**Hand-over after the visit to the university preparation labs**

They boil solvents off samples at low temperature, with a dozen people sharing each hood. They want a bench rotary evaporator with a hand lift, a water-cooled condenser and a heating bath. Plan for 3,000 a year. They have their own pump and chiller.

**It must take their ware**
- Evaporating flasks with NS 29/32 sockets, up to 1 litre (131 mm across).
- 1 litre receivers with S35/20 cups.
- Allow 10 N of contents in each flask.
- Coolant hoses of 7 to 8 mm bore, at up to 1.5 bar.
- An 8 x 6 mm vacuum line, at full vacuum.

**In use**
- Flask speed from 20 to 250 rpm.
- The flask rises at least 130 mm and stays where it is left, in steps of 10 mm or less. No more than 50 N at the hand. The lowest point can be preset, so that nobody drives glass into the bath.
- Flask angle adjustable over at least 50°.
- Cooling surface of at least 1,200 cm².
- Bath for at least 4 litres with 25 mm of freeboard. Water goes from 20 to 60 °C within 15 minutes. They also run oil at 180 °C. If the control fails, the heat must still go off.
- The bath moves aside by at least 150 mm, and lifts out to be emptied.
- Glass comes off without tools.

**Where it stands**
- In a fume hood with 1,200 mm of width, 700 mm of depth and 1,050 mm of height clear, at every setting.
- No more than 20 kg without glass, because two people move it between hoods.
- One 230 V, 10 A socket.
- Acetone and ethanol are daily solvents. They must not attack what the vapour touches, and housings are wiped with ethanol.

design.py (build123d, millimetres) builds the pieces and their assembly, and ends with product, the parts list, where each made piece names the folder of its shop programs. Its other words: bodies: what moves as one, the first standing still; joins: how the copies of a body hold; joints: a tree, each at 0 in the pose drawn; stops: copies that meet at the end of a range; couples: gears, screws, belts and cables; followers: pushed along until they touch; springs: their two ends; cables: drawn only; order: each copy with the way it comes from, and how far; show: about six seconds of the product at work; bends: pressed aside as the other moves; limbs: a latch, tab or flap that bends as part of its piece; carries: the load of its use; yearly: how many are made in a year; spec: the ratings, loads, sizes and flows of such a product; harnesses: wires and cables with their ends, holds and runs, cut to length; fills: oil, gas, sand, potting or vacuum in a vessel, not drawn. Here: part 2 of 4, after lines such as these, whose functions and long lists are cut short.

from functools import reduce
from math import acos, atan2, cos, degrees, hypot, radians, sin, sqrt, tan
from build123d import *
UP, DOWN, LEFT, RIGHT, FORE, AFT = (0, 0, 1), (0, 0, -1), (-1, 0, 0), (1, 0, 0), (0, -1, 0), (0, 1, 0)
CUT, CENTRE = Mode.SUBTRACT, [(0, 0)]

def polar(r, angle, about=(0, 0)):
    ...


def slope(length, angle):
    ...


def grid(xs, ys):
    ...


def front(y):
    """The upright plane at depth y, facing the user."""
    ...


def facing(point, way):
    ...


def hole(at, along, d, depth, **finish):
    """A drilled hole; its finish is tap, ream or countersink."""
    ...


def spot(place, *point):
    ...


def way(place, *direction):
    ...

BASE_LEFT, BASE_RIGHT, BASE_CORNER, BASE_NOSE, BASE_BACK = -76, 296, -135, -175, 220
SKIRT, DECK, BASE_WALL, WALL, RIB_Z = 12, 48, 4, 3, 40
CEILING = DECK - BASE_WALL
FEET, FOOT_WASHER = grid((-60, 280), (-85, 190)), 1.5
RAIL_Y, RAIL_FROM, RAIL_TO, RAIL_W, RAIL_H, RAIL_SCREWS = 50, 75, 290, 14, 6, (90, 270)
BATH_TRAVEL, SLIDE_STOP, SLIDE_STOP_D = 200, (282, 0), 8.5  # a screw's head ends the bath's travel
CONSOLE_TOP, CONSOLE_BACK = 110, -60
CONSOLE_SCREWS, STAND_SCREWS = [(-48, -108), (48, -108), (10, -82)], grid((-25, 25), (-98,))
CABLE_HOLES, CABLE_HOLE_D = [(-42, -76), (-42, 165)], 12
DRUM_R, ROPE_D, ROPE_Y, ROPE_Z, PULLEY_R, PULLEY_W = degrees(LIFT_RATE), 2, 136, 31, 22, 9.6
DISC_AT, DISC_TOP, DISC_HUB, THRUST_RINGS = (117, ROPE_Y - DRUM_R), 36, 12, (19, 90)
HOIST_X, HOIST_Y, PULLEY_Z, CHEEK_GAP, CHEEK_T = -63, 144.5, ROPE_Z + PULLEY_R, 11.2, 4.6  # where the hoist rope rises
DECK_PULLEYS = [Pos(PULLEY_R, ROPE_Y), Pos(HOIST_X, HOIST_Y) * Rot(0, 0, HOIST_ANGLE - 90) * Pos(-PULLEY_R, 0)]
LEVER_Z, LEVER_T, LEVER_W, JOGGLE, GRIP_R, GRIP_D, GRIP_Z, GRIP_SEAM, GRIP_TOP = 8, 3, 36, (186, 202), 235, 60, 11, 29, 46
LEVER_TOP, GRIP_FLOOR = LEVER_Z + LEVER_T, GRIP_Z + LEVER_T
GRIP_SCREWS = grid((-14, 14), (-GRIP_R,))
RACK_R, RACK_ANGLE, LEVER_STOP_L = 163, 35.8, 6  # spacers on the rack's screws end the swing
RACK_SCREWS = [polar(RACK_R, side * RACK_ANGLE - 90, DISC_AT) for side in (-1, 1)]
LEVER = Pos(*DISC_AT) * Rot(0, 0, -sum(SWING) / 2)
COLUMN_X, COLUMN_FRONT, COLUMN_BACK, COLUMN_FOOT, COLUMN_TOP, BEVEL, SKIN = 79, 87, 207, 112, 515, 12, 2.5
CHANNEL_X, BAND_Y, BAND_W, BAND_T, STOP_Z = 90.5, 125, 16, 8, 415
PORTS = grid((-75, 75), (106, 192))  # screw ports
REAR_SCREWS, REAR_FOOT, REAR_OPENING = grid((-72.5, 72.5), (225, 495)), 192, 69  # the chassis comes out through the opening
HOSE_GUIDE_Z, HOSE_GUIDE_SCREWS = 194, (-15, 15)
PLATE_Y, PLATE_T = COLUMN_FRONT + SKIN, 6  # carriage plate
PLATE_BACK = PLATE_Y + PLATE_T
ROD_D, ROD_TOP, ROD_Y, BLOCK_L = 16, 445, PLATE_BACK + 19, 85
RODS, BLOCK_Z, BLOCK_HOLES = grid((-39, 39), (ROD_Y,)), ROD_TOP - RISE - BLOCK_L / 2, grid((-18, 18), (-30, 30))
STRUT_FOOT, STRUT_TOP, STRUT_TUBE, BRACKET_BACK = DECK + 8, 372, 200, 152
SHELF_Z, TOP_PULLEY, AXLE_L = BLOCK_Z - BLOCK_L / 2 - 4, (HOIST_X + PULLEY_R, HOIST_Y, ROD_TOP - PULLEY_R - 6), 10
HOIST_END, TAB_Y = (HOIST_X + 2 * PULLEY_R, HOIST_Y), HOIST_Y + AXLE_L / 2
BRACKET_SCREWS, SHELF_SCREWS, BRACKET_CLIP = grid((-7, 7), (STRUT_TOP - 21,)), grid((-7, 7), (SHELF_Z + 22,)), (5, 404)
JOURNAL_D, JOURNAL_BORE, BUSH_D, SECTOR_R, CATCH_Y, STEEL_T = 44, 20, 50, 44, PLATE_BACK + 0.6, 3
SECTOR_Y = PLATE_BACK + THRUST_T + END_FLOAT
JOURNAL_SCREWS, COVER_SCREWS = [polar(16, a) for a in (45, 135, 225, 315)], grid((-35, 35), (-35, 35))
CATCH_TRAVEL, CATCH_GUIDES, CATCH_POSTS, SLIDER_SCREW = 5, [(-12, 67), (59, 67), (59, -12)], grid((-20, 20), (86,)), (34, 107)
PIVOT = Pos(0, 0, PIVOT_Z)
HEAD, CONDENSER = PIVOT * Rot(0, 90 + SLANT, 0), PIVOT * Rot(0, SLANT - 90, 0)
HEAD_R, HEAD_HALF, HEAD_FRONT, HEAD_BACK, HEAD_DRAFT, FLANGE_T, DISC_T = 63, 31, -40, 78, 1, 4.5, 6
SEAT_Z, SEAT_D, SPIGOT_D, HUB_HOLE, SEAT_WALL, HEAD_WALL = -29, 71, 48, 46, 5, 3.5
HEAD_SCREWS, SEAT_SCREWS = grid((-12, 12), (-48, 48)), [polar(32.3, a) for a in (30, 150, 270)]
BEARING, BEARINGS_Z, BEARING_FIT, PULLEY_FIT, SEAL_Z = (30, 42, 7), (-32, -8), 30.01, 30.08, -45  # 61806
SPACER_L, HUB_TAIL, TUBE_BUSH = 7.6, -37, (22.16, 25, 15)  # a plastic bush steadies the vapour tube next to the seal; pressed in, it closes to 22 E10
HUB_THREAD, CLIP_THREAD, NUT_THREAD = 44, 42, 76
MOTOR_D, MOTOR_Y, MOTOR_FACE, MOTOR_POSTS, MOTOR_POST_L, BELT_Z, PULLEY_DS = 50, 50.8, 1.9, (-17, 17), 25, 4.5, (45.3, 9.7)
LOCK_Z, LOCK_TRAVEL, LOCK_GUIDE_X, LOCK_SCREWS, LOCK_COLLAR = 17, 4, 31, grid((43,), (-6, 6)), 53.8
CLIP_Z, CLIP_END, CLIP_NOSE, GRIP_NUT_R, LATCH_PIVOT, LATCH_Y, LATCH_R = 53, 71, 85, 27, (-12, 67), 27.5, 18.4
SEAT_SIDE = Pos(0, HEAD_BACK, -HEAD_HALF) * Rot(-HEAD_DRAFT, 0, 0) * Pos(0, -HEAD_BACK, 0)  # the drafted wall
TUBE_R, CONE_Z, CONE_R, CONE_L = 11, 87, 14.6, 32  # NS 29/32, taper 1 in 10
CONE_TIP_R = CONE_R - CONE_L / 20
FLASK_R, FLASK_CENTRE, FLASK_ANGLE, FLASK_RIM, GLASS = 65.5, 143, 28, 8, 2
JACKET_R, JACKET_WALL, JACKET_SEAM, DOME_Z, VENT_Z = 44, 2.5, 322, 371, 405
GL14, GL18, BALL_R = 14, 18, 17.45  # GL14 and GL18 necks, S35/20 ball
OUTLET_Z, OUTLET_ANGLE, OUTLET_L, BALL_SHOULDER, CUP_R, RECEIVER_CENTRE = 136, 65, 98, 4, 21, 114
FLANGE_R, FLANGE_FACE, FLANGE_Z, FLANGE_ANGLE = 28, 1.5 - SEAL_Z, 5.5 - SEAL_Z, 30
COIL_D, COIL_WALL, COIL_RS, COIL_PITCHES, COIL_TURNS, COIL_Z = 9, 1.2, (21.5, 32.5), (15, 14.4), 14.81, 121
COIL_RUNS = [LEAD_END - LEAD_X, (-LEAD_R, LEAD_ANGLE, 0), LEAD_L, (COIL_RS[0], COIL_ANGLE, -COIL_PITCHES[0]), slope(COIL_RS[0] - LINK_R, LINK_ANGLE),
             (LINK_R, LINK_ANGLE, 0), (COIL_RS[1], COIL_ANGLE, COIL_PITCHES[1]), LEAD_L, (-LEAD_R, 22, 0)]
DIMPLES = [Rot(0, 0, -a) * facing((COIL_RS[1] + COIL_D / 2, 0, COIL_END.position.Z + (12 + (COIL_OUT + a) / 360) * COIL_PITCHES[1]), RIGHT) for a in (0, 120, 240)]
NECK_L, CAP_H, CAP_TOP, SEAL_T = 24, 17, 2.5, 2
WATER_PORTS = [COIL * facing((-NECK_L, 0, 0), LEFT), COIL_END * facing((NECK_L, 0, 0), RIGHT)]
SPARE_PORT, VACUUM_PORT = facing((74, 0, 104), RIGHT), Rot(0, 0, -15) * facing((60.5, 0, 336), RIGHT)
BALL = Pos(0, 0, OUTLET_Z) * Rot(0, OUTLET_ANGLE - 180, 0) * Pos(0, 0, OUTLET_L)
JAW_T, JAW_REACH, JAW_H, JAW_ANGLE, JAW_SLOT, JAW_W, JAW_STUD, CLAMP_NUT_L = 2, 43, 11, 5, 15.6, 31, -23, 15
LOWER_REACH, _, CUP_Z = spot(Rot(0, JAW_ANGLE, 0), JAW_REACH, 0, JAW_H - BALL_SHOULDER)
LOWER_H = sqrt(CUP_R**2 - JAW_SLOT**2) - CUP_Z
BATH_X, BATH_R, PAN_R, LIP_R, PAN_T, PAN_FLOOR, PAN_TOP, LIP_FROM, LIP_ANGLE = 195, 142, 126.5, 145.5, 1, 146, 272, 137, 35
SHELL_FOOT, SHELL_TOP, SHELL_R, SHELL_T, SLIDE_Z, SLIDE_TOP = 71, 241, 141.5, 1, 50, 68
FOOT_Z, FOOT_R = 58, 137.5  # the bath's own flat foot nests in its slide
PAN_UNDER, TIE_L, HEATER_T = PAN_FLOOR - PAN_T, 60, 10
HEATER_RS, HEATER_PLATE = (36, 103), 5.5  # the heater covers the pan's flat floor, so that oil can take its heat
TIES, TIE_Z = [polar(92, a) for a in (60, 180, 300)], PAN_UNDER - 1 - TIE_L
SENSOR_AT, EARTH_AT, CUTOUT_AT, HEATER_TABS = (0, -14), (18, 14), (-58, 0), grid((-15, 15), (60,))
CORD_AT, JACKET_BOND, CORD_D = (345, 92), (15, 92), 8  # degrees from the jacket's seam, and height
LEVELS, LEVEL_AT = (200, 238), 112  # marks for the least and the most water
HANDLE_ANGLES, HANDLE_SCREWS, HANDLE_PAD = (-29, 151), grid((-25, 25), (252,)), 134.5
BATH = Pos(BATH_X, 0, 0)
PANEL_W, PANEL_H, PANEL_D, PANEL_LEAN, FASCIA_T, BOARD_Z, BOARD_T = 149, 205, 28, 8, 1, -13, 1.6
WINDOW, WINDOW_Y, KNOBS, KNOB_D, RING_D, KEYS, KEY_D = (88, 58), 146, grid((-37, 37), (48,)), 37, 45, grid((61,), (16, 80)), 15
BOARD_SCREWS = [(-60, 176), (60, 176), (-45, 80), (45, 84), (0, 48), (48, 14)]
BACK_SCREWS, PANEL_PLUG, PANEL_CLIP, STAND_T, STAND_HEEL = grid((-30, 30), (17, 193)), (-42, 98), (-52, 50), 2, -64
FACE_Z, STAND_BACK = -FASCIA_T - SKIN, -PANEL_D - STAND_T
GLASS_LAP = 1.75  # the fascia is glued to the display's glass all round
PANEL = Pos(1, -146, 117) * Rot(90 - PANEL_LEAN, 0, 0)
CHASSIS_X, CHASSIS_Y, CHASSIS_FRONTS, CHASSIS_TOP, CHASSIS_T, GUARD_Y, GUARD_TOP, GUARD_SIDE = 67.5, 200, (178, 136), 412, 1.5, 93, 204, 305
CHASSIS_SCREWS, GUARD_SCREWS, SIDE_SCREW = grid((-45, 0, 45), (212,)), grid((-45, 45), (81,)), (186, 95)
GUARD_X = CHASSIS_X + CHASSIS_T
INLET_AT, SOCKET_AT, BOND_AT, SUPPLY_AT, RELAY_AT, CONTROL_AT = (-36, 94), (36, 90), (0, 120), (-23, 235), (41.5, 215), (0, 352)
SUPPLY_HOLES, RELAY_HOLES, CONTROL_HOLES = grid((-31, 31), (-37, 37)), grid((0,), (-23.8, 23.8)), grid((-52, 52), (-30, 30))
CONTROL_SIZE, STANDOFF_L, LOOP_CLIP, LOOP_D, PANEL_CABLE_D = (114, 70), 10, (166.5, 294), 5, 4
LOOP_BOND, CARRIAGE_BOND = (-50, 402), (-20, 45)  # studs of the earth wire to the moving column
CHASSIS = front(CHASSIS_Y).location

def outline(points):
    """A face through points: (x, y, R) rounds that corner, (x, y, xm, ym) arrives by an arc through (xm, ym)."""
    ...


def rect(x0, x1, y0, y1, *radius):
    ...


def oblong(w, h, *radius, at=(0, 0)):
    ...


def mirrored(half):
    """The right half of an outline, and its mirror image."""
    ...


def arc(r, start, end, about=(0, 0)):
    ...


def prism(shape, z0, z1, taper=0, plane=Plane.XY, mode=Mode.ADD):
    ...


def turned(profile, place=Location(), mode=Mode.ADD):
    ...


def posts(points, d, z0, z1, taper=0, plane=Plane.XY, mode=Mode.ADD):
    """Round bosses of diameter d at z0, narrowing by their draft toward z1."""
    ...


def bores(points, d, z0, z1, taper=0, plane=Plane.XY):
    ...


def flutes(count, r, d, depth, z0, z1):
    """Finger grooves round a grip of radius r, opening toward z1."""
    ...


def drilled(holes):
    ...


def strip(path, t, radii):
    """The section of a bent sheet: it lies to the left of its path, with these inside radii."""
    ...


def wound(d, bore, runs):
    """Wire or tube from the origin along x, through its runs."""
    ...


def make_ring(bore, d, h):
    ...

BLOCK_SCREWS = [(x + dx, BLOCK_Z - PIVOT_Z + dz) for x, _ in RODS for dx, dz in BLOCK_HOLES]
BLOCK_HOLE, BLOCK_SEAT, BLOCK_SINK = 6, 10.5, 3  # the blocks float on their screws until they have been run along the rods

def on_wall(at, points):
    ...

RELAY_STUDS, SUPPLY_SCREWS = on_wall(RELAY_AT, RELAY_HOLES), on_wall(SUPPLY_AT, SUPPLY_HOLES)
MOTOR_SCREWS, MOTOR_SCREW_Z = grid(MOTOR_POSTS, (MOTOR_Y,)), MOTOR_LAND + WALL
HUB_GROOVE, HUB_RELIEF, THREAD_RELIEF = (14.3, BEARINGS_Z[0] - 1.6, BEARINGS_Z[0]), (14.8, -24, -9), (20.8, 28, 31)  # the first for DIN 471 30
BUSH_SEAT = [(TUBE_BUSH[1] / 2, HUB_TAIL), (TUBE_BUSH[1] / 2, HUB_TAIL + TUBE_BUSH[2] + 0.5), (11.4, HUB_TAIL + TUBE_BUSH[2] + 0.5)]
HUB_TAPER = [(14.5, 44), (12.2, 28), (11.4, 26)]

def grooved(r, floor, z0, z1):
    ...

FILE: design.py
HUB = [(14.5, HUB_TAIL), (BEARING_FIT / 2, HUB_TAIL + 0.5), *grooved(BEARING_FIT / 2, *HUB_GROOVE), *grooved(BEARING_FIT / 2, *HUB_RELIEF),
       (BEARING_FIT / 2, -1), (PULLEY_FIT / 2, 0), (PULLEY_FIT / 2, 12), (HUB_THREAD / 2, 12), *grooved(HUB_THREAD / 2, *THREAD_RELIEF),
       (HUB_THREAD / 2, 43), (HUB_THREAD / 2 - 1, 44), *HUB_TAPER, *BUSH_SEAT[::-1]]
HUB_HOLES = [hole((*polar(HUB_THREAD / 2, a), LOCK_Z), (*polar(-1, a), 0), 5.5, 5) for a in (0, 90, 180, 270)]
LOCK_PIN = [(0, 23), (2, 23), (2.5, 23.5), (2.5, LOCK_GUIDE_X + LOCK_TRAVEL), (3.2, LOCK_GUIDE_X + LOCK_TRAVEL), (3.2, LOCK_COLLAR - 2),
            (5, LOCK_COLLAR - 2), (5, LOCK_COLLAR), (3.5, LOCK_COLLAR), (3.5, 64.5), (3, 65), (0, 65)]
LOCK_GUIDE_HOLES = [hole((*p, SEAT_WALL), UP, 3, 5, tap=True) for p in LOCK_SCREWS]


def lock_guide_blank():
    x, y, z = spot(SEAT_SIDE.inverse(), LOCK_GUIDE_X - STEEL_T, 0, LOCK_Z)
    with BuildPart() as guide:
        prism(strip([(x, z + 7), (x, SEAT_WALL), (LOCK_SCREWS[0][0] + 6, SEAT_WALL)], STEEL_T, [STEEL_T]), -12, 12, plane=Plane.XZ)
        bores([(y, z)], 5.3, x, LOCK_GUIDE_X, plane=Plane.YZ)
    return guide.part


def make_lock_guide():
    with BuildPart() as guide:
        add(lock_guide_blank())
        drilled(LOCK_GUIDE_HOLES)
    return guide.part


TUBE_GROOVE = [(TUBE_R, 39), (TUBE_R - 0.5, 39.5), (TUBE_R - 0.5, 42.5), (TUBE_R, 43)]  # the sleeve's bead clicks in here


def make_clamping_sleeve():
    with BuildPart() as sleeve:
        turned([(TUBE_R + 0.1, 28), (12.2, 28), (14.5, 44), (14.4, 46), (TUBE_R, 46), *TUBE_GROOVE[::-1]])
        prism(rect(-16, -9, -1, 1), 44, 28, -1, mode=CUT)
        prism(rect(-16, -9, -1, 1), 44, 46, mode=CUT)
    return sleeve.part


NUT_Z, NUT_END, SPIGOT_END = 31.5, 49.5, 62


def make_tube_nut():
    with BuildPart() as nut:
        turned([(HUB_THREAD / 2, NUT_Z), (GRIP_NUT_R, NUT_Z), (GRIP_NUT_R - 0.3, NUT_END, 1), (CLIP_THREAD / 2, NUT_END),
                (CLIP_THREAD / 2, SPIGOT_END), (18, SPIGOT_END), (17.8, NUT_END, 1), (11.6, NUT_END), (11.5, 46), (HUB_THREAD / 2, 46)])
        flutes(12, GRIP_NUT_R, 14, 2, NUT_Z, NUT_END)
    return nut.part


LATCH_SHOULDER, LATCH_EYE = 4, 2.8  # an O-ring fills the rest of each pivot's shoulder, and its friction keeps the latch where it is put
LATCH_SEATS = [Plane((LATCH_PIVOT[0], side * (LATCH_Y - slope(LATCH_PIVOT[1] - CLIP_Z, 0.5)), LATCH_PIVOT[1]), UP, (0, side, 0)).location for side in (-1, 1)]
CLIP_CORE = rect(0, 1.3, -8, 30)  # for a thread-cutting M3


def make_flask_clip():
    with BuildPart() as clip:
        turned([(CLIP_THREAD / 2, CLIP_Z), (GRIP_NUT_R, CLIP_Z), (GRIP_NUT_R - 0.3, CLIP_END, 1), (19, CLIP_END, 1), (18.7, CLIP_NOSE),
                (15.5, CLIP_NOSE), (15.8, CLIP_END - 2), (CLIP_THREAD / 2, CLIP_END - 3)])
        flutes(12, GRIP_NUT_R, 12, 3, CLIP_Z, CLIP_END)
        for side in (-1, 1):  # pads for the latch
            prism(oblong(9, 7.4, at=(LATCH_PIVOT[0], side * (LATCH_Y - 3.8))), CLIP_Z, CLIP_END, 0.5)
            bores([(LATCH_PIVOT[0], side * (LATCH_Y - 4.7))], 4.8, CLIP_Z, LATCH_PIVOT[1] - 4, 1)
        for seat in LATCH_SEATS:
            turned(CLIP_CORE, seat, CUT)
    return clip.part


LATCH_Z, FORK_T = CONE_Z + FLASK_RIM, 3.5
# Each prong has a spring tongue with a round nose; the flask's neck pushes it aside, and it snaps in behind the neck
TONGUE_TIP, TONGUE_ROOT, TONGUE_T, TONGUE_SLOT, TONGUE_RELIEF, SNAP_X, SNAP_R = 8, 24, 1.5, 1.2, 0.4, 10, 2.5
TONGUE_BACK, TONGUE_SWING, TONGUES = LATCH_R + TONGUE_T, 4, {"front tongue": -1, "rear tongue": 1}


def latch_eye():
    """The running hole in an ear, the recess round it, and the finger recess beside it."""
    with BuildPart(mode=Mode.PRIVATE) as eye:
        posts(CENTRE, 4.2, -1, LATCH_EYE)
        posts([(0, 0), (17, 0)], 10, LATCH_EYE, 30)
        prism(rect(0, 17, -3, 3), 10, 30)
    return eye.part


def tongue_relief():
    """It keeps the tongues off the flask's rim, so that the clip's pull doesn't pinch them."""
    x, y = TONGUE_TIP - TONGUE_SLOT / 2, TONGUE_BACK + TONGUE_SLOT / 2
    with BuildPart(mode=Mode.PRIVATE) as relief:
        prism(rect(x, 30, -y, y), LATCH_Z, LATCH_Z + TONGUE_RELIEF, 5)
    return relief.part


def make_latch():
    x, z = LATCH_PIVOT
    with BuildPart() as latch:
        for side in (-1, 1):
            prism(oblong(18, 3.2, at=(x, side * (LATCH_Y + 1.6))), LATCH_Z, z - 8, 0.5)
        prism([(x - 8, LATCH_Z), (x - 7.5, z), (x + 7.5, z, x, z - 7.5), (x + 8, LATCH_Z)], -40, 40, plane=Plane.XZ, mode=Mode.INTERSECT)
        # The fork bears on the flask's rim on both sides of the pivot, so it can't swing open until the clip is slackened
        prism([(-26, -31, 6), (27, -31, 10), (27, -LATCH_R, 1), *arc(LATCH_R, 270, 90), (27, LATCH_R, 1), (27, 31, 10), (-26, 31, 6)],
              LATCH_Z, LATCH_Z + FORK_T, 2)
        posts(grid((SNAP_X,), (-LATCH_R, LATCH_R)), 2 * SNAP_R, LATCH_Z, LATCH_Z + FORK_T, 2)
        slot = [(TONGUE_TIP, 0), (TONGUE_TIP, TONGUE_BACK), (TONGUE_ROOT, TONGUE_BACK, 0.5), (TONGUE_ROOT, TONGUE_BACK + TONGUE_SLOT, 0.5),
                (TONGUE_TIP - TONGUE_SLOT, TONGUE_BACK + TONGUE_SLOT, 1), (TONGUE_TIP - TONGUE_SLOT, 0)]
        for side in (-1, 1):  # the slot frees the tongue, and its far wall keeps it from being bent too far
            prism([(u, side * v, *radius) for u, v, *radius in slot], LATCH_Z, LATCH_Z + FORK_T, -2, mode=CUT)
        add([tongue_relief(), *[seat * latch_eye() for seat in LATCH_SEATS]], mode=CUT)
    return latch.part


# The thin lip is drawn as turned, and the tube stretches it; it points at the motor, so its rubber ring and the outside air press it on
LIP_BORE, LIP_T, LIP_TIP, LIP_RING_Z, LIP_ROOT = 2 * TUBE_R - 0.8, 0.7, 38.3, 40.5, 44
LIP_BACK = LIP_BORE / 2 + LIP_T
LIP_SEAL = [(12.5 - LIP_T, FLANGE_FACE), (FLANGE_R + 0.2, FLANGE_FACE), (FLANGE_R + 0.2, -SEAL_Z), (12.5, -SEAL_Z), (12.5, LIP_ROOT),
            (LIP_BACK, LIP_RING_Z + 1.1), (LIP_BACK, LIP_RING_Z - 1.1), (12.5, LIP_RING_Z - 1.1), (12.5, LIP_TIP), (TUBE_R + 0.3, LIP_TIP),
            (LIP_BORE / 2, LIP_RING_Z - 1.1), (LIP_BORE / 2, LIP_RING_Z + 1.3), (12.5 - LIP_T, LIP_ROOT + 0.2)]
GARTER_D, GARTER_R = 7, 27.1  # a coiled spring between the flange's back and the nut's cone
GARTER_Z = FLANGE_Z + slope(FLANGE_R - GARTER_R, FLANGE_ANGLE) + GARTER_D / 2 / cos(radians(FLANGE_ANGLE))
NUT_LIP = polar(1.5, 135, polar(GARTER_D / 2, 45, (GARTER_R, GARTER_Z)))


def make_condenser_nut():
    r, z = NUT_LIP
    with BuildPart() as nut:
        turned([(NUT_THREAD / 2, 42), (43, 42), (42.7, 61, 2), (r + 0.05, 61), (r, z), (r + 2.3, z - 2.3),
                (r + 3.5, z - 2.3), (r + 4.5, 57.5), (NUT_THREAD / 2, 57.5)])
        flutes(8, 43, 44, 2.4, 42, 61)
    return nut.part


# ---------------------------------------------------------------- glass: outer and inner profiles

def pear(r, neck):
    """A flask's cone and ball, from its neck to the pole."""
    ball = arc(r, -FLASK_ANGLE, 90, (0, FLASK_CENTRE))
    return [(neck, ball[0][1] - (ball[0][0] - neck) / slope(1, FLASK_ANGLE), 3), *ball]


def globe(r, neck, blend):
    """A round flask, blended from its neck, to the pole."""
    angle = degrees(acos((neck + blend) / (r + blend)))
    shoulder = arc(blend, 180, 180 - angle, polar(r + blend, -angle, (0, RECEIVER_CENTRE)))
    return shoulder + arc(r, -angle, 90, (0, RECEIVER_CENTRE))[1:]


def port_neck(length):
    return [(GL14 / 2, -length), (GL14 / 2, 0)], [(4.2, -length), (4.2, 0)]


ROOM_R = JACKET_R - JACKET_WALL
TUBE_CONE, FLASK_SOCKET = [(CONE_R, CONE_Z), (CONE_TIP_R, CONE_Z + CONE_L)], [(CONE_R, 0), (CONE_TIP_R, CONE_L)]
VAPOUR_TUBE = ([(TUBE_R, -71), *TUBE_GROOVE, (TUBE_R, 72), (CONE_R, 82), *TUBE_CONE], [(8.5, -71), (8.5, 72), (11.6, 82), (10.6, CONE_Z + CONE_L)])
FLASK = ([(18, 0), (21, 0, 1.5), (21, FLASK_RIM, 1), (16.6, FLASK_RIM, 1.5), *pear(FLASK_R, 15.6)], [*FLASK_SOCKET, *pear(FLASK_R - GLASS, 13.6)[1:]])
BALL_ZONE, CUP_ZONE = (degrees(acos(BALL_SHOULDER / BALL_R)) - 90, 48), (0, 49)
RECEIVER = ([(20, 0), (22.5, 0, 1), (22.5, 4, 1), *arc(CUP_R, 14, degrees(acos(14 / CUP_R))), *globe(FLASK_R, 14, 10)],
            [*arc(BALL_R, *CUP_ZONE), *globe(FLASK_R - GLASS, 11.8, 12)])
JACKET = ([(FLANGE_R, FLANGE_FACE), (FLANGE_R, FLANGE_Z, 1.5), (23.5, FLANGE_Z + slope(FLANGE_R - 23.5, FLANGE_ANGLE), 2.5), (23.5, 70, 6),
           (JACKET_R, 92, 14), (JACKET_R, JACKET_SEAM)],
          [(19, FLANGE_FACE), (19, 70, 8), (ROOM_R, 93, 12), (ROOM_R, JACKET_SEAM)])
DOME = ([(JACKET_R, JACKET_SEAM), (JACKET_R, DOME_Z - 3, 30), (GL18 / 2, DOME_Z, 3), (GL18 / 2, VENT_Z)],
        [(ROOM_R, JACKET_SEAM), (ROOM_R, DOME_Z - 5.3, 27.5), (6, DOME_Z - 2.3, 5), (6, VENT_Z)])
OUTLET = ([(28, -80), (28, -67), (13.5, -22, 25), (13.5, -BALL_SHOULDER), *arc(BALL_R, *BALL_ZONE)],
          [(25.5, -80), (25.5, -67), (10, -19, 27), (10, polar(BALL_R, BALL_ZONE[1])[1])])
WATER_NECK = ([(COIL_D / 2, -NECK_L), (GL14 / 2, 7 - NECK_L), (GL14 / 2, 0)], [(COIL_D / 2 - COIL_WALL, -NECK_L), (4.2, 7 - NECK_L), (4.2, 0)])
DIMPLE = ([(1.5, 0, 1.5), (7, 6)], [(0.6, 2.3), (5.4, 7.5)])
# Side arms: place, profiles, and whether the arm reaches on into the room
JACKET_ARMS = [(BALL, OUTLET, False), (SPARE_PORT, port_neck(38), False), *[(p, WATER_NECK, True) for p in WATER_PORTS]]
DOME_ARMS = [(VACUUM_PORT, port_neck(28), False)]


def filled(profile):
    """A profile closed along the axis."""
    return [(0, profile[0][1]), *profile] + ([(0, profile[-1][1])] if profile[-1][0] > 0.001 else [])


def make_glass(body, arms=()):
    with BuildPart() as glass:
        turned(filled(body[0]))
        for place, (outer, _), inside in arms:
            if not inside:
                turned(filled(outer), place)
        turned(filled(body[1]), mode=CUT)
        for place, (outer, inner), inside in arms:
            if inside:
                turned(filled(outer), place)
            turned(filled(inner), place, CUT)
    return glass.part


def make_condenser_jacket():
    return make_glass(JACKET, JACKET_ARMS + [(place, DIMPLE, True) for place in DIMPLES])


def make_coil():
    return wound(COIL_D, COIL_D - 2 * COIL_WALL, COIL_RUNS)


def make_port_cap(bore=0):
    """GL14 cap, about its ceiling."""
    mouth = CAP_TOP - CAP_H
    with BuildPart() as cap:
        turned([(bore / 2, 0), (GL14 / 2, 0), (GL14 / 2, mouth), (10.5, mouth), (10.2, CAP_TOP, 1), (bore / 2, CAP_TOP)])
        flutes(20, 10.5, 1.6, 0.45, mouth, CAP_TOP)
    return cap.part


HOSE_CAP_BORE, INSERT_R = 9.4, 6  # what lies in a GL14 cap passes its thread's crests, 12.3 across
CAP_SEAL = rect(3.1, INSERT_R + 0.5, 0, SEAL_T)  # the rubber snaps past the crests, and stays in its cap
# At the top port the cap's edge closes a cone on the 8 x 6 vacuum line, which stands on its step
FERRULE, FERRULE_SEAT = [(3.1, 0), (INSERT_R, 0), (INSERT_R, 1.5), (5.1, 1.5), (4.5, 6), (4, 6), (4, 1.5), (3.1, 1.5)], 4.5
VENT_INSERT = [(0, -2.5), (5, -2.5), (6.6, 1.5), (6.6, 9), (1.5, 9), (1.5, 1), (1.25, 1), (1.25, -0.3), (0, -0.8)]  # tapped M3
NIPPLE = [(2.6, 0), (INSERT_R - 0.2, 0), (INSERT_R - 0.2, 1.9, INSERT_R, 0.9), (3.9, 2.05), (3.9, 8),
          (4.5, 8), (3.8, 13), (4.5, 13), (3.8, 18), (4.5, 18), (3.6, 22.8), (2.35, 23)]  # for 7 to 8 mm hose


def make_vent_cap():
    """GL18 cap, about the neck's rim."""
    with BuildPart() as cap:
        turned([(GL18 / 2, -14), (14, -14), (13.8, -2), (13, -2), (12.7, 12, 1.5), (3.4, 12), (1.7, 10.3), (1.8, 9),
                (GL18 / 2 - 0.1, 9), (GL18 / 2, 0)])
        flutes(12, 14, 5, 1.8, -14, 12)
        bores([(0, 7.8)], 2, 9, 12)  # air inlet
    return cap.part


def make_jaw(reach, h, slot, width):
    t, half, flat = JAW_T, width / 2 + JAW_T, width / 2 - JAW_T - 0.5
    with BuildPart() as jaw:
        prism(strip([(-half, 6), (-half, -h - t), (half, -h - t), (half, 6)], t, [t, t]), -6, 6, plane=Plane.YZ)
        fillet(jaw.edges().filter_by(Axis.Y).group_by(Axis.Z)[-1], 5)
        side = [(-31, flat, 4), (-9, half + 1, 1), (-9, flat, 1), (10, flat, 4), (reach - 14, 23, 12), (reach + 24, 21, 3), (reach + 24, slot, 2)]
        prism([*side, (reach, slot), (reach, -slot, reach - slot, 0), *[(x, -y, r) for x, y, r in reversed(side)]], -h - t, -h)
        bores(CENTRE, 3.3, -half, half, plane=Plane.XZ)
    return jaw.part


def make_upper_jaw():
    return make_jaw(JAW_REACH, JAW_H, 14, JAW_W - 2 * JAW_T - 0.6)


def make_lower_jaw():
    return make_jaw(LOWER_REACH, LOWER_H, JAW_SLOT, JAW_W)


CLAMP_NUT = [(2, 0), (3.7, 0), (4, -0.3), (4, -11), (8.5, -11), (8.5, -CLAMP_NUT_L), (2, -CLAMP_NUT_L)]

# ---------------------------------------------------------------- bath

PAN_PATH = [(LIP_R, PAN_TOP - slope(LIP_R - LIP_FROM, LIP_ANGLE)), (LIP_FROM, PAN_TOP), (PAN_R, PAN_TOP), (PAN_R - 1, PAN_FLOOR), (0, PAN_FLOOR)]
PAN_SECTION = [*strip(PAN_PATH, PAN_T, [5, 6, 22])[:-1], (LIP_R, PAN_PATH[0][1] - PAN_T / cos(radians(LIP_ANGLE)))]
RIM_R = BATH_R - 0.4
RIM_TOP, RIM_FOOT = PAN_TOP - slope(RIM_R - LIP_FROM, LIP_ANGLE) - PAN_T / cos(radians(LIP_ANGLE)), SHELL_TOP - 7
SPIGOT_R = SHELL_R - SHELL_T - 0.8
RIM_HOLES = [hole(spot(Rot(0, 0, a), x, -BATH_R + 1.5, z), way(Rot(0, 0, a), *AFT), 4, 8) for a in HANDLE_ANGLES for x, z in HANDLE_SCREWS]


def make_pan():
    with BuildPart() as pan:
        turned(PAN_SECTION)
        for z in LEVELS:
            wall = PAN_R - (PAN_TOP - z) / (PAN_TOP - PAN_FLOOR)
            revolve(Rot(0, 0, LEVEL_AT) * (Plane.XZ * outline(rect(wall - 1, wall + 0.1, z - 0.8, z + 0.8))), Axis.Z, 9, mode=CUT)
    return pan.part


def rim_moulding():
    with BuildPart() as rim:
        turned([(137.6, RIM_FOOT), (BATH_R, RIM_FOOT), (BATH_R, SHELL_TOP), (RIM_R, RIM_TOP),
                (RIM_R - 2, RIM_TOP + slope(2, LIP_ANGLE)), (138.6, RIM_TOP + slope(2, LIP_ANGLE))])
        for angle in HANDLE_ANGLES:  # seats for the handles' screws
            for x, z in HANDLE_SCREWS:
                prism(rect(x - 4, x + 4, -137.2, 0.15 - HANDLE_PAD), RIM_FOOT, z + 5, 0.6, Plane.XY.rotated((0, 0, angle)))
        turned([(SPIGOT_R - 0.15, RIM_FOOT), (LIP_R, RIM_FOOT), (LIP_R, SHELL_TOP), (SPIGOT_R, SHELL_TOP)], mode=CUT)  # rebate for the jacket
    return rim.part


def make_bath_rim():
    with BuildPart() as rim:
        add(rim_moulding())
        drilled(RIM_HOLES)
    return rim.part


def on_jacket(angle, z):
    """A place on the jacket's outside; its z points outward."""
    return Rot(0, 0, -angle) * Pos(0, SHELL_R, z) * Rot(-90, 0, 0)


CORD_FLAT = degrees(acos(12.6 / 14))  # hole 14 x 12.6 for a strain relief bushing
JACKET_HOLES = {CORD_AT: outline(arc(7, CORD_FLAT - 90, 90 - CORD_FLAT) + arc(7, 90 + CORD_FLAT, 270 - CORD_FLAT)), JACKET_BOND: Circle(2).face()}


def make_bath_jacket():
    with BuildPart() as jacket:
        turned(rect(SHELL_R - SHELL_T, SHELL_R, SHELL_FOOT, SHELL_TOP))
        for at, shape in JACKET_HOLES.items():
            prism(shape, -3, 1, plane=Plane(on_jacket(*at)), mode=CUT)
    return jacket.part


def make_bath_slide():
    def tub(inset):
        """The tray on the base, and the leg that stands beside it on the bench."""
        step, top = BASE_RIGHT - BATH_X + inset, DECK + RAIL_H + inset
        stop = SLIDE_STOP[0] - SLIDE_STOP_D / 2 - BATH_TRAVEL - BATH_X - 0.1
        with BuildPart(mode=Mode.PRIVATE) as body:
            posts(CENTRE, 2 * (BATH_R - inset * 1.3), SLIDE_TOP, inset, 1)
            prism([(-150, 0), (step + slope(SKIRT, 1), 0), (step - slope(SLIDE_Z + inset - SKIRT, 1), SLIDE_Z + inset), (-150, SLIDE_Z + inset)],
                  -150, 150, plane=Plane.XZ, mode=CUT)
            prism(mirrored([(85 - inset, 0), (86 - inset, SLIDE_Z + inset), (150, SLIDE_Z + inset), (150, SLIDE_TOP)]),
                  -150, 150, plane=Plane.YZ, mode=Mode.INTERSECT)  # the leg's ends are blunt
            for x, y in ((-150, -RAIL_Y), (-150, RAIL_Y), (stop - inset, SLIDE_STOP[1])):  # recesses for the rails and the stop screw
                half = RAIL_W / 2 + 0.4 + inset
                prism(rect(x, step - 4.5, y - half, y + half), SLIDE_Z, top, 2, mode=CUT)
        return body.part

    with BuildPart() as slide:
        add(tub(0))
        add(tub(WALL), mode=CUT)
        prism(oblong(WALL + 1, 14, at=(0, BATH_R)), SLIDE_TOP, FOOT_Z + 1, 1, mode=CUT)  # notch for the foot's key
    return slide.part


def make_bath_foot():
    inner, wells = FOOT_R - WALL, [*TIES, CUTOUT_AT]  # for the tie screws, and for a rod that resets the cut-out
    with BuildPart() as foot:
        turned([(0, FOOT_Z), (FOOT_R - 3, FOOT_Z), (FOOT_R - 0.2, FOOT_Z + 3), (FOOT_R, SLIDE_TOP), (BATH_R - 0.1, SLIDE_TOP), (BATH_R, SHELL_FOOT),
                (SPIGOT_R, SHELL_FOOT), (SPIGOT_R - 0.15, SHELL_FOOT + 7), (SPIGOT_R - 1.8, SHELL_FOOT + 7), (SPIGOT_R - 2, SHELL_FOOT),
                (inner + 1, SHELL_FOOT), (inner, SHELL_FOOT - 1), (inner - 0.2, FOOT_Z + WALL + 1), (inner - 1.2, FOOT_Z + WALL), (0, FOOT_Z + WALL)])
        prism(rect(-WALL / 2, WALL / 2, FOOT_R - 1, BATH_R - 1), SLIDE_TOP, FOOT_Z + 4, 1)  # key
        posts(wells, 18, FOOT_Z, TIE_Z, 1.5)
        bores(wells, 12.5, FOOT_Z, TIE_Z - WALL, 1.5)
        bores(wells, 4.5, TIE_Z - WALL, TIE_Z)
    return foot.part


HANDLE_SEAT = filled([(BATH_R, 150), (BATH_R, SHELL_TOP), (RIM_R + 0.1, 262), (LIP_R + 0.8, 263), (LIP_R + 0.8, 300)])


def make_handle():
    """Drawn at the front of the bath."""
    def bulge(inset):
        return [(0, 170), (148 - inset, 170), (148 - inset, 224 + inset), (153 - inset, 226 + inset), (155 - inset, 250 + inset, 12),
                (165 - inset, 262 + inset, 2), (162 - inset, 280), (0, 280)]

    face = outline([(-45, 274, 7), (-45, 242, 5), (-7, 225, 20), (20, 220, 2), (31, 179, 5), (62, 179, 5), (45, 274, 8)])
    with BuildPart(mode=Mode.PRIVATE) as ribs:  # a ribbed band for the fingers
        for x in range(-4, 45, 4):
            prism(oblong(2.6, 6, at=(x, 231)), 0, 42, 1, front(-125))
        turned(bulge(-0.6), mode=Mode.INTERSECT)
    with BuildPart(mode=Mode.PRIVATE) as hollow:
        prism(Face(face.outer_wire().offset_2d(-SKIN)), 0, 42, 1, front(-125))
        turned(bulge(SKIN), mode=Mode.INTERSECT)
        bores(HANDLE_SCREWS, 7.4, 0, 42, -0.6, front(-125))
    with BuildPart() as handle:
        prism(face, 0, 42, 1, front(-125))
        turned(bulge(0), mode=Mode.INTERSECT)
        add(ribs.part)
        add(hollow.part, mode=CUT)
        turned(HANDLE_SEAT, mode=CUT)
        bores(HANDLE_SCREWS, 2.9, 0, 16.8, 0.5, front(-HANDLE_PAD))
    return handle.part


# ---------------------------------------------------------------- panel

def window(lap):
    return oblong(WINDOW[0] + 2 * lap, WINDOW[1] + 2 * lap, 1, at=(0, WINDOW_Y))


def panel_openings(z0, z1, lap=0):
    prism(window(lap), z0, z1, mode=CUT)
    bores(KNOBS, RING_D + 0.3, z0, z1)
    bores(KEYS, KEY_D + 0.8, z0, z1)


def make_panel_shell():
    middle = (0, PANEL_H / 2)
    with BuildPart() as shell:
        prism(oblong(PANEL_W, PANEL_H, 4, at=middle), -PANEL_D, -FASCIA_T, 1)
        fillet(shell.edges().group_by(Axis.Z)[-1], 1)
        prism(oblong(PANEL_W - 2 * SKIN, PANEL_H - 2 * SKIN, 2, at=middle), -PANEL_D, FACE_Z, 1, mode=CUT)
        for points, z in ((BOARD_SCREWS, BOARD_Z), (BACK_SCREWS, -PANEL_D)):
            posts(points, 6.4, FACE_Z, z, 0.6)
            bores(points, 2.4, z, FACE_Z, 0.5)
        panel_openings(FACE_Z, 0, GLASS_LAP + 0.25)
    return shell.part


def make_fascia():
    with BuildPart() as fascia:
        prism(rect(2 - PANEL_W / 2, PANEL_W / 2 - 2, 2.5, PANEL_H - 7, 2), -FASCIA_T, 0)
        panel_openings(-FASCIA_T, 0)
    return fascia.part


def make_panel_stand():  # the panel comes off it by four screws, not by hand
    """Closes the panel's back, and stands on the console."""
    _, y, z = spot(PANEL, 0, PANEL_H - 1, -PANEL_D)
    with BuildPart() as stand:
        prism(strip([(y, z), (y - slope(z - CONSOLE_TOP, PANEL_LEAN), CONSOLE_TOP), (STAND_HEEL, CONSOLE_TOP)], STAND_T, [STAND_T]), -72, 74, plane=Plane.YZ)
        prism([(75, -114), (75, STAND_HEEL + 1), (35, STAND_HEEL + 1)], CONSOLE_TOP, CONSOLE_TOP + STAND_T, mode=CUT)
        for points, d in ((STAND_SCREWS, 4), (CABLE_HOLES[:1], CABLE_HOLE_D + 4)):
            bores(points, d, CONSOLE_TOP, CONSOLE_TOP + STAND_T)
        for points, d in ((BACK_SCREWS, 3.4), ([PANEL_PLUG], 20), ([PANEL_CLIP], 2.8)):
            bores(points, d, -PANEL_D, STAND_BACK, plane=Plane(PANEL))
    return stand.part


PANEL_BOARD = [(-68, 22), (40, 22), (40, 8), (68, 8), (68, 184), (-68, 184)]


def make_panel_board():
    with BuildPart() as board:
        prism(PANEL_BOARD, 0, BOARD_T)
        bores(BOARD_SCREWS, 3.2, 0, BOARD_T)
        for lug in (p for knob in KNOBS for p in on_wall(knob, grid((0,), (-5.6, 5.6)))):  # the encoders' lugs
            prism(oblong(2.8, 1.5, 0.7, at=lug), 0, BOARD_T, mode=CUT)
    return board.part


KNOB_Z, KNOB_TOP, SHAFT_TOP, KEY_STEM = 1.5, 15.5, BOARD_Z + 26.5, BOARD_Z + 9.5
LIGHT_RING = [(19.5, FACE_Z - 2), (25, FACE_Z - 2), (25, FACE_Z), (RING_D / 2, FACE_Z), (RING_D / 2 - 0.1, 1), (19.4, 1),
              (19.3, 0.5), (3.7, 0.5), (3.75, -1.5), (19.3, -1.5)]  # its web closes the panel round the encoder's bush
KNOB_BOSS, KEY_FLANGE, KEY_TRAVEL = SHAFT_TOP - 9, FACE_Z - 0.4, 0.25  # the flange keeps a key behind the shell
KEY = [(0, 0.6), (KEY_D / 2 - 0.1, 0.6, 0.5), (KEY_D / 2, KEY_FLANGE), (9.1, KEY_FLANGE), (9.2, KEY_FLANGE - 1.2), (6, KEY_FLANGE - 1.2), (5.9, -1),
       (3, -1), (2.9, KEY_STEM - 4), (1.73, KEY_STEM - 4), (1.73, KEY_STEM), (1, KEY_STEM), (0.95, -1), (0, -1)]


def make_knob():
    r = KNOB_D / 2
    with BuildPart() as knob:
        turned([(0, KNOB_TOP), (r - 1.3, KNOB_TOP), (r - 0.25, KNOB_TOP - 1), (r, KNOB_Z), (r - 2, KNOB_Z), (r - 2.25, SHAFT_TOP, 1),
                (4.6, SHAFT_TOP), (4.5, KNOB_BOSS), (3.02, KNOB_BOSS), (2.98, SHAFT_TOP - 5), (2.98, SHAFT_TOP), (0, SHAFT_TOP)])
        prism(rect(1.5, 3.2, -2.8, 2.8), SHAFT_TOP - 5, SHAFT_TOP)  # the flat of a 6 mm D shaft
        prism(oblong(1.4, 12), KNOB_BOSS, KNOB_BOSS + 6, 1, mode=CUT)  # a spring ring closes this slit on the shaft
    return knob.part


# ---------------------------------------------------------------- bought parts

SCREW_HEADS = {"ISO4762": (1.7, 1), "ISO7380": (1.9, 0.55), "ISO7045": (1.87, 0.8), "TAPPING": (1.9, 0.83), "ISO7050": (2.1, 0), "ISO10642": (2.24, 0)}


def hexagon(flats):
    return [polar(flats / sqrt(3), a) for a in range(0, 360, 60)]

def make_screw(name):
    kind, size = name.split()
    d, length = map(float, size.lstrip("M").split("x"))
    r, h = SCREW_HEADS[kind][0] * d / 2, SCREW_HEADS[kind][1] * d
    tip = [(0.1 * d, -length), (d / 2, 0.8 * d - length)] if kind in ("TAPPING", "ISO7050") else [(0.4 * d, -length), (d / 2, 0.1 * d - length)]
    crown = [(r, h, 0.1 * d)] if kind == "ISO4762" else [(r, 0.2 * h), (0.45 * r, h, 0.8 * r, 0.68 * h)]
    head = [(d / 2, 0), (r, 0), *crown] if h else [(d / 2, d / 2 - r), (r, 0)]
    with BuildPart() as screw:
        turned([(0, -length), *tip, *head, (0, h)])
        for recess in (oblong(0.8 * d, 0.2 * d), oblong(0.2 * d, 0.8 * d)) if kind in ("TAPPING", "ISO7050", "ISO7045") else (hexagon(0.65 * d),):
            prism(recess, h, h - 0.4 * d, mode=CUT)
    return screw.part


def make_shoulder_screw(d, length, thread, thread_l, head=0.65):
    with BuildPart() as screw:
        posts(CENTRE, thread, -thread_l, 0)
        posts(CENTRE, d - 0.03, 0, length)
        posts(CENTRE, d + 4.5, length, length + head * d)
        prism(hexagon(d / 2), length + (head - 0.4) * d, length + d, mode=CUT)
    return screw.part


def make_nut(d, flats, h, collar=0):
    with BuildPart() as nut:
        prism(hexagon(flats), 0, h)
        if collar:
            posts(CENTRE, 0.94 * flats, h, h + collar, 18)
        bores(CENTRE, d, 0, h + collar)
    return nut.part


def make_stack(*steps):
    """A round part, from (diameter, from, to) steps; a negative diameter is a bore."""
    with BuildPart() as part:
        for d, z0, z1 in steps:
            posts(CENTRE, abs(d), z0, z1, mode=Mode.ADD if d > 0 else CUT)
    return part.part


def make_unit(blocks, points=(), d=0, z0=0, z1=0):
    """A boxy unit, from (outline, from, to) blocks, with its mounting holes."""
    with BuildPart() as unit:
        for block in blocks:
            prism(*block)
        if points:
            bores(points, d, z0, z1)
    return unit.part


def make_ball_bush():
    with BuildPart() as block:
        prism(rect(-25, 25, -19, 13.5), -BLOCK_L / 2, BLOCK_L / 2)
        prism(rect(-14, 14, 0, 19.5), -BLOCK_L / 2, BLOCK_L / 2)
        bores(CENTRE, ROD_D + 0.04, -BLOCK_L / 2, BLOCK_L / 2)
        bores(BLOCK_HOLES, 5, 0, -12, plane=front(-19))
    return block.part


def make_wing_knob():
    with BuildPart() as knob:
        turned([(0, -11), (2.5, -11), (2.5, 0), (5, 0), (5, 1), (2.5, 1), (2.5, 5), (10, 5, 1), (10, 9, 1), (6, 14), (0, 14)])
        prism(oblong(12, 30, 5), 8, 22, 3)
    return knob.part


def make_motor():
    with BuildPart() as motor:
        posts(CENTRE, MOTOR_D, -26, 0)
        bores(CENTRE, 5.1, -20, 0)
        bores(grid(MOTOR_POSTS, (0,)), 3, -8, 0)
    return motor.part


def make_motor_spacer():
    with BuildPart() as spacer:
        prism(hexagon(5.5), 0, MOTOR_POST_L)
        posts(CENTRE, 3, -6, 0)
        bores(CENTRE, 3, MOTOR_POST_L - 8, MOTOR_POST_L)
    return spacer.part


def make_guide_rod():
    with BuildPart() as rod:
        posts(CENTRE, ROD_D, CEILING, ROD_TOP)
        chamfer(rod.edges().filter_by(GeomType.CIRCLE), 1)
        bores(CENTRE, 6, CEILING, CEILING + 15)
        bores(CENTRE, 6, ROD_TOP - 15, ROD_TOP)
    return rod.part


def make_d_shaft(d, z0, z1, flat, flat_l):
    with BuildPart() as shaft:
        posts(CENTRE, d, z0, z1)
        prism(rect(flat, d, -d, d), z1 - flat_l, z1, mode=CUT)
    return shaft.part


def make_motor_pulley():
    with BuildPart() as pulley:
        add(make_stack((13, -1.5, -0.5), (PULLEY_DS[1], -0.5, 6.5), (13, 6.5, 13.5), (-5, -1.5, 13.5)))
        bores([(0, 10.5)], 3, 0, 7, plane=Plane.YZ)
    return pulley.part


def make_belt():
    angle = 90 - degrees(acos((PULLEY_DS[0] - PULLEY_DS[1]) / 2 / MOTOR_Y))
    with BuildPart() as belt:
        for t, mode in ((0.8, Mode.ADD), (0, CUT)):
            prism(arc(PULLEY_DS[0] / 2 + t, 180 - angle, 360 + angle) + arc(PULLEY_DS[1] / 2 + t, angle, 180 - angle, (0, MOTOR_Y)), 0, 6, mode=mode)
    return belt.part


def make_circlip(bore, d, t, gap=5, lugs=()):
    """A split ring; its lugs reach from one radius to the other."""
    with BuildPart() as clip:
        add(make_ring(bore, d, t))
        if lugs:
            prism(arc(lugs[0], -25, 25) + arc(lugs[1], 25, -25), 0, t)
            bores([polar(sum(lugs) / 2, a) for a in (-16.5, 16.5)], 2, 0, t)
        prism(rect(0, d, -gap / 2, gap / 2), 0, t, mode=CUT)
    return clip.part


def clip_eye(d):
    """Where the cable lies in a P-clip, from its screw."""
    return -8 - d / 2, 0, d / 2 + 1.2


def make_p_clip(d):
    x, _, z = clip_eye(d)
    with BuildPart() as clip:
        prism(rect(x, 5, -5, 5), 0, 2.4)
        posts([(x, z)], 2 * z, -5, 5, plane=Plane.XZ)
        bores([(x, z)], d, -5, 5, plane=Plane.XZ)
        bores(CENTRE, 4.4, 0, 2.4)
    return clip.part


def make_cord_bushing():
    with BuildPart() as bushing:
        turned([(CORD_D / 2, -10.8), (6.1, -10.8), (7.5, -1.3), (6.9, -1.3), (6.9, 0), (8.5, 0), (8.5, 7.2, 0.8), (CORD_D / 2, 7.2)])
        prism(mirrored([(6.2, -11), (6.2, 0), (7.5, 0), (7.5, 8)]), -9, 9, plane=Plane.YZ, mode=Mode.INTERSECT)
    return bushing.part


INLET_TABS = {"L": (-8, 14), "N": (8, 14), "PE": (0, -16)}


def make_inlet():  # takes a detachable C13 mains cord
    with BuildPart() as inlet:
        prism(oblong(31, 51.5, 2), -3, 0)
        prism(oblong(27.3, 47.3), 0, 24)
        prism(mirrored([(14.3, CHASSIS_T), (13.6, 8)]), -8, 8, plane=Plane.XZ)  # snaps
        prism(oblong(24, 16, 2, at=(0, -13.5)), -3, 14, mode=CUT)
        prism(oblong(20, 13, at=(0, 14)), -3, 4, mode=CUT)
        for x, y in ((-7, -15), (7, -15), (0, -11)):  # C14 pins
            prism(oblong(2, 4, at=(x, y)), 1, 14)
        for at in INLET_TABS.values():
            prism(oblong(0.8, 4.8, at=at), 24, 32)
    return inlet.part


def make_encoder():
    with BuildPart() as encoder:
        prism(oblong(13.2, 12), 0, 6.5)
        posts(CENTRE, 7, 6.5, 13.5)
        bores(CENTRE, 6.04, 3, 13.5)
    return encoder.part


CUTOUT_SCREWS = grid((0,), (-12, 12))
RIVET_L = JAW_W + 2 * JAW_T
RIVET = [(0, 1.8), (2.62, 0, 1.6, 1.3), (1.5, 0), (1.5, -RIVET_L), (2.62, -RIVET_L), (0, -RIVET_L - 1.8, 1.6, -RIVET_L - 1.3)]


def make_heater():
    with BuildPart() as heater:
        turned(rect(*HEATER_RS, -HEATER_PLATE, 0))
        bores(TIES, 12, -HEATER_PLATE, 0)
        prism(oblong(18, 34, 4, at=CUTOUT_AT), -HEATER_PLATE, -HEATER_T)  # pad for the cut-out
        posts(HEATER_TABS, 8, -HEATER_PLATE, -HEATER_T - 8)
        for at in HEATER_TABS:
            prism(oblong(6.3, 0.8, at=at), -HEATER_T - 8, -HEATER_T - 16)
        bores(on_wall(CUTOUT_AT, CUTOUT_SCREWS), 3, -HEATER_T, -2)
    return heater.part


def make_cutout():
    with BuildPart() as cutout:
        prism(oblong(10, 31, 4), 0, -0.6)
        posts(CENTRE, 16, 0, -12)
        posts(CENTRE, 4, -12, -17)
        for x in (-5, 5):
            prism(oblong(0.8, 6.3, at=(x, 0)), -12, -20)
        bores(CUTOUT_SCREWS, 3.3, 0, -0.6)
    return cutout.part


LEVER_SPRING = (1.5, 12, 7, 29.5, DISC_TOP - WALL - LEVER_TOP)
CATCH_SPRING = (0.6, 5, 32, 28, CATCH_POSTS[1][0] - CATCH_POSTS[0][0] - 3)
LOCK_SPRING = (0.6, 8, 8, 27, LOCK_COLLAR - LOCK_GUIDE_X - 2)


def make_spring(wire, outer, coils, free, fitted):
    return make_ring(outer - 2 * wire, outer, fitted)


# ---------------------------------------------------------------- screws: size, and each one's seat and outward direction

def from_top(points, z, out=UP, place=Location()):
    return [place * facing((x, y, z), out) for x, y in points]


def on_pivot(y):
    return PIVOT * front(y).location


SECTOR_BACK, STEEL_BACK, PAN = on_pivot(SECTOR_Y + STEEL_T), on_pivot(CATCH_Y + STEEL_T), BATH * Pos(0, 0, PAN_UNDER)
HOSE_GUIDE = Pos(-COLUMN_X, BAND_Y, HOSE_GUIDE_Z) * Rot(0, -90, 0)
LOOP_CLIPS = [Plane.YZ.offset(-CHASSIS_X).location * Pos(*LOOP_CLIP), Pos(BRACKET_CLIP[0], BRACKET_BACK, BRACKET_CLIP[1]) * Rot(-90, 0, 0)]
PULLEYS = [p * facing((0, 0, PULLEY_Z), AFT) for p in DECK_PULLEYS] + [facing(TOP_PULLEY, FORE)]
TERMINALS = [Pos(0, ROPE_Y, STRUT_TOP), facing((*HOIST_END, SHELF_Z + STEEL_T), DOWN)]  # their nuts draw both ropes taut
CORD_SEAT = BATH * on_jacket(*CORD_AT)
STAND_CLIP = PANEL * Pos(*PANEL_CLIP, STAND_BACK) * Rot(0, 180, 0)
# Machine, set and shoulder screws in the lift, the tilt and the head go in with thread locker, which is not listed as a join
SCREWS = {
    "Foot screw": ("ISO7380 M4x12", from_top(FEET, SKIRT - 4, DOWN)),
    "Rail screw": ("ISO10642 M4x12", from_top(grid(RAIL_SCREWS, (-RAIL_Y, RAIL_Y)), DECK + RAIL_H - 0.32)),
    "Slide stop": ("ISO4762 M5x8", from_top([SLIDE_STOP], DECK)),
    "Console screw": ("ISO7045 M4x10", from_top(CONSOLE_SCREWS, DECK + WALL)),
    "Rack screw": ("ISO7380 M4x16", from_top(RACK_SCREWS, LEVER_TOP - LEVER_STOP_L, DOWN)),
    "Grip screw": ("ISO7050 3.5x16", from_top(GRIP_SCREWS, GRIP_Z + 0.07, DOWN, LEVER)),
    "Guard screw": ("ISO7380 M4x8", from_top(GUARD_SCREWS, DECK + 1.5)),
    "Chassis screw": ("ISO7380 M4x8", from_top(CHASSIS_SCREWS, DECK + CHASSIS_T)),
    "Side screw": ("TAPPING 3.5x6.5", [facing((side * GUARD_X, *SIDE_SCREW), (side, 0, 0)) for side in (-1, 1)]),
    "Supply screw": ("ISO7045 M3x4", from_top(SUPPLY_SCREWS, -CHASSIS_T - 0.5, DOWN, CHASSIS)),  # the supply's case takes 2 mm of screw at most
    "Control screw": ("ISO7045 M3x6", from_top(on_wall(CONTROL_AT, CONTROL_HOLES), STANDOFF_L - CHASSIS_T + BOARD_T, UP, CHASSIS)),
    "Loop screw": ("TAPPING 3.5x6.5", [STAND_CLIP * Pos(0, 0, 2.4)]),
    "Clip screw": ("ISO7380 M4x6", [LOOP_CLIPS[1] * Pos(0, 0, 2.4)]),
    "Block screw": ("ISO7380 M5x12", from_top(BLOCK_SCREWS, -BLOCK_SINK, UP, on_pivot(PLATE_Y))),
    "Bracket screw": ("ISO7380 M4x8", from_top(BRACKET_SCREWS + SHELF_SCREWS, -STEEL_T, DOWN, front(PLATE_BACK).location)),
    "Cover screw": ("ISO7380 M4x8", from_top(COVER_SCREWS, 0, UP, on_pivot(COLUMN_FRONT))),
    "Journal screw": ("ISO4762 M5x20", from_top(JOURNAL_SCREWS, 0, DOWN, SECTOR_BACK)),
    "Hose guide screw": ("ISO10642 M3x6", from_top(grid(HOSE_GUIDE_SCREWS, (0,)), WALL - 0.04, UP, HOSE_GUIDE)),
    "Rod screw": ("ISO7380 M6x12", from_top(RODS, ROD_TOP + STEEL_T) + from_top(RODS, CEILING - 2, DOWN)),
    "Rear screw": ("TAPPING 2.9x6.5", from_top(REAR_SCREWS, -1.5, DOWN, front(COLUMN_BACK).location)),
    "Cap screw": ("ISO10642 M3x10", from_top(PORTS, COLUMN_TOP + WALL - 0.04)),
    "Slider screw": ("TAPPING 2.9x9.5", from_top([SLIDER_SCREW], 0, DOWN, STEEL_BACK)),
    "Lock guide screw": ("ISO7380 M3x8", from_top(LOCK_SCREWS, 0, DOWN, HEAD * SEAT_SIDE)),
    "Seat screw": ("ISO10642 M3x25", from_top(SEAT_SCREWS, -49.96, DOWN, HEAD)),
    "Motor screw": ("ISO7380 M3x8", from_top(MOTOR_SCREWS, MOTOR_SCREW_Z, UP, HEAD)),
    "Head screw": ("ISO7380 M4x10", from_top(HEAD_SCREWS, FLANGE_T, UP, HEAD * front(HEAD_BACK).location)),
    "Vent screw": ("ISO10642 M3x10", from_top(CENTRE, VENT_Z + 11.96, UP, CONDENSER)),
    "Board screw": ("TAPPING 2.9x9.5", from_top(BOARD_SCREWS, BOARD_Z - BOARD_T, DOWN, PANEL)),
    "Back screw": ("TAPPING 2.9x9.5", from_top(BACK_SCREWS, STAND_BACK, DOWN, PANEL)),
    "Stand screw": ("TAPPING 3.5x13", from_top(STAND_SCREWS, CONSOLE_TOP + 2)),
    "Handle screw": ("TAPPING 3.5x16", [s for a in HANDLE_ANGLES for s in from_top(HANDLE_SCREWS, 0, DOWN, BATH * Rot(0, 0, a) * front(-HANDLE_PAD).location)]),
    "Cut-out screw": ("ISO7045 M3x6", from_top(on_wall(CUTOUT_AT, CUTOUT_SCREWS), -HEATER_T - 0.6, DOWN, PAN)),
    "Tie screw": ("ISO7045 M4x12", from_top(TIES, TIE_Z - WALL, DOWN, BATH)),
}
MOTOR, SPINDLE_LOCK = HEAD * Pos(0, MOTOR_Y, MOTOR_FACE), HEAD * facing((0, 0, LOCK_Z), RIGHT)
STRUT, VENT = Pos(0, ROD_Y, STRUT_TOP), CONDENSER * Pos(0, 0, VENT_Z)
ANCHORS = from_top(CATCH_POSTS[:1], 3, DOWN, on_pivot(PLATE_BACK)) + from_top(CATCH_POSTS[1:], 0, DOWN, on_pivot(CATCH_Y))
BONDS = [(CHASSIS * Pos(*BOND_AT), CHASSIS_T), (CHASSIS * Pos(*LOOP_BOND), CHASSIS_T), (on_pivot(PLATE_BACK) * facing((*CARRIAGE_BOND, 0), DOWN), PLATE_T),
         (BATH * on_jacket(*JACKET_BOND) * facing((0, 0, -SHELL_T - 0.05), DOWN), SHELL_T)]  # earth studs: seat, and the sheet's thickness
PAN_BOND = PAN * facing((*EARTH_AT, -1), DOWN)
SEAL_SET = 0.85 * SEAL_T  # a cap's seal, squeezed
CAP_PORTS = [CONDENSER * p for p in (*WATER_PORTS, VACUUM_PORT, SPARE_PORT)]
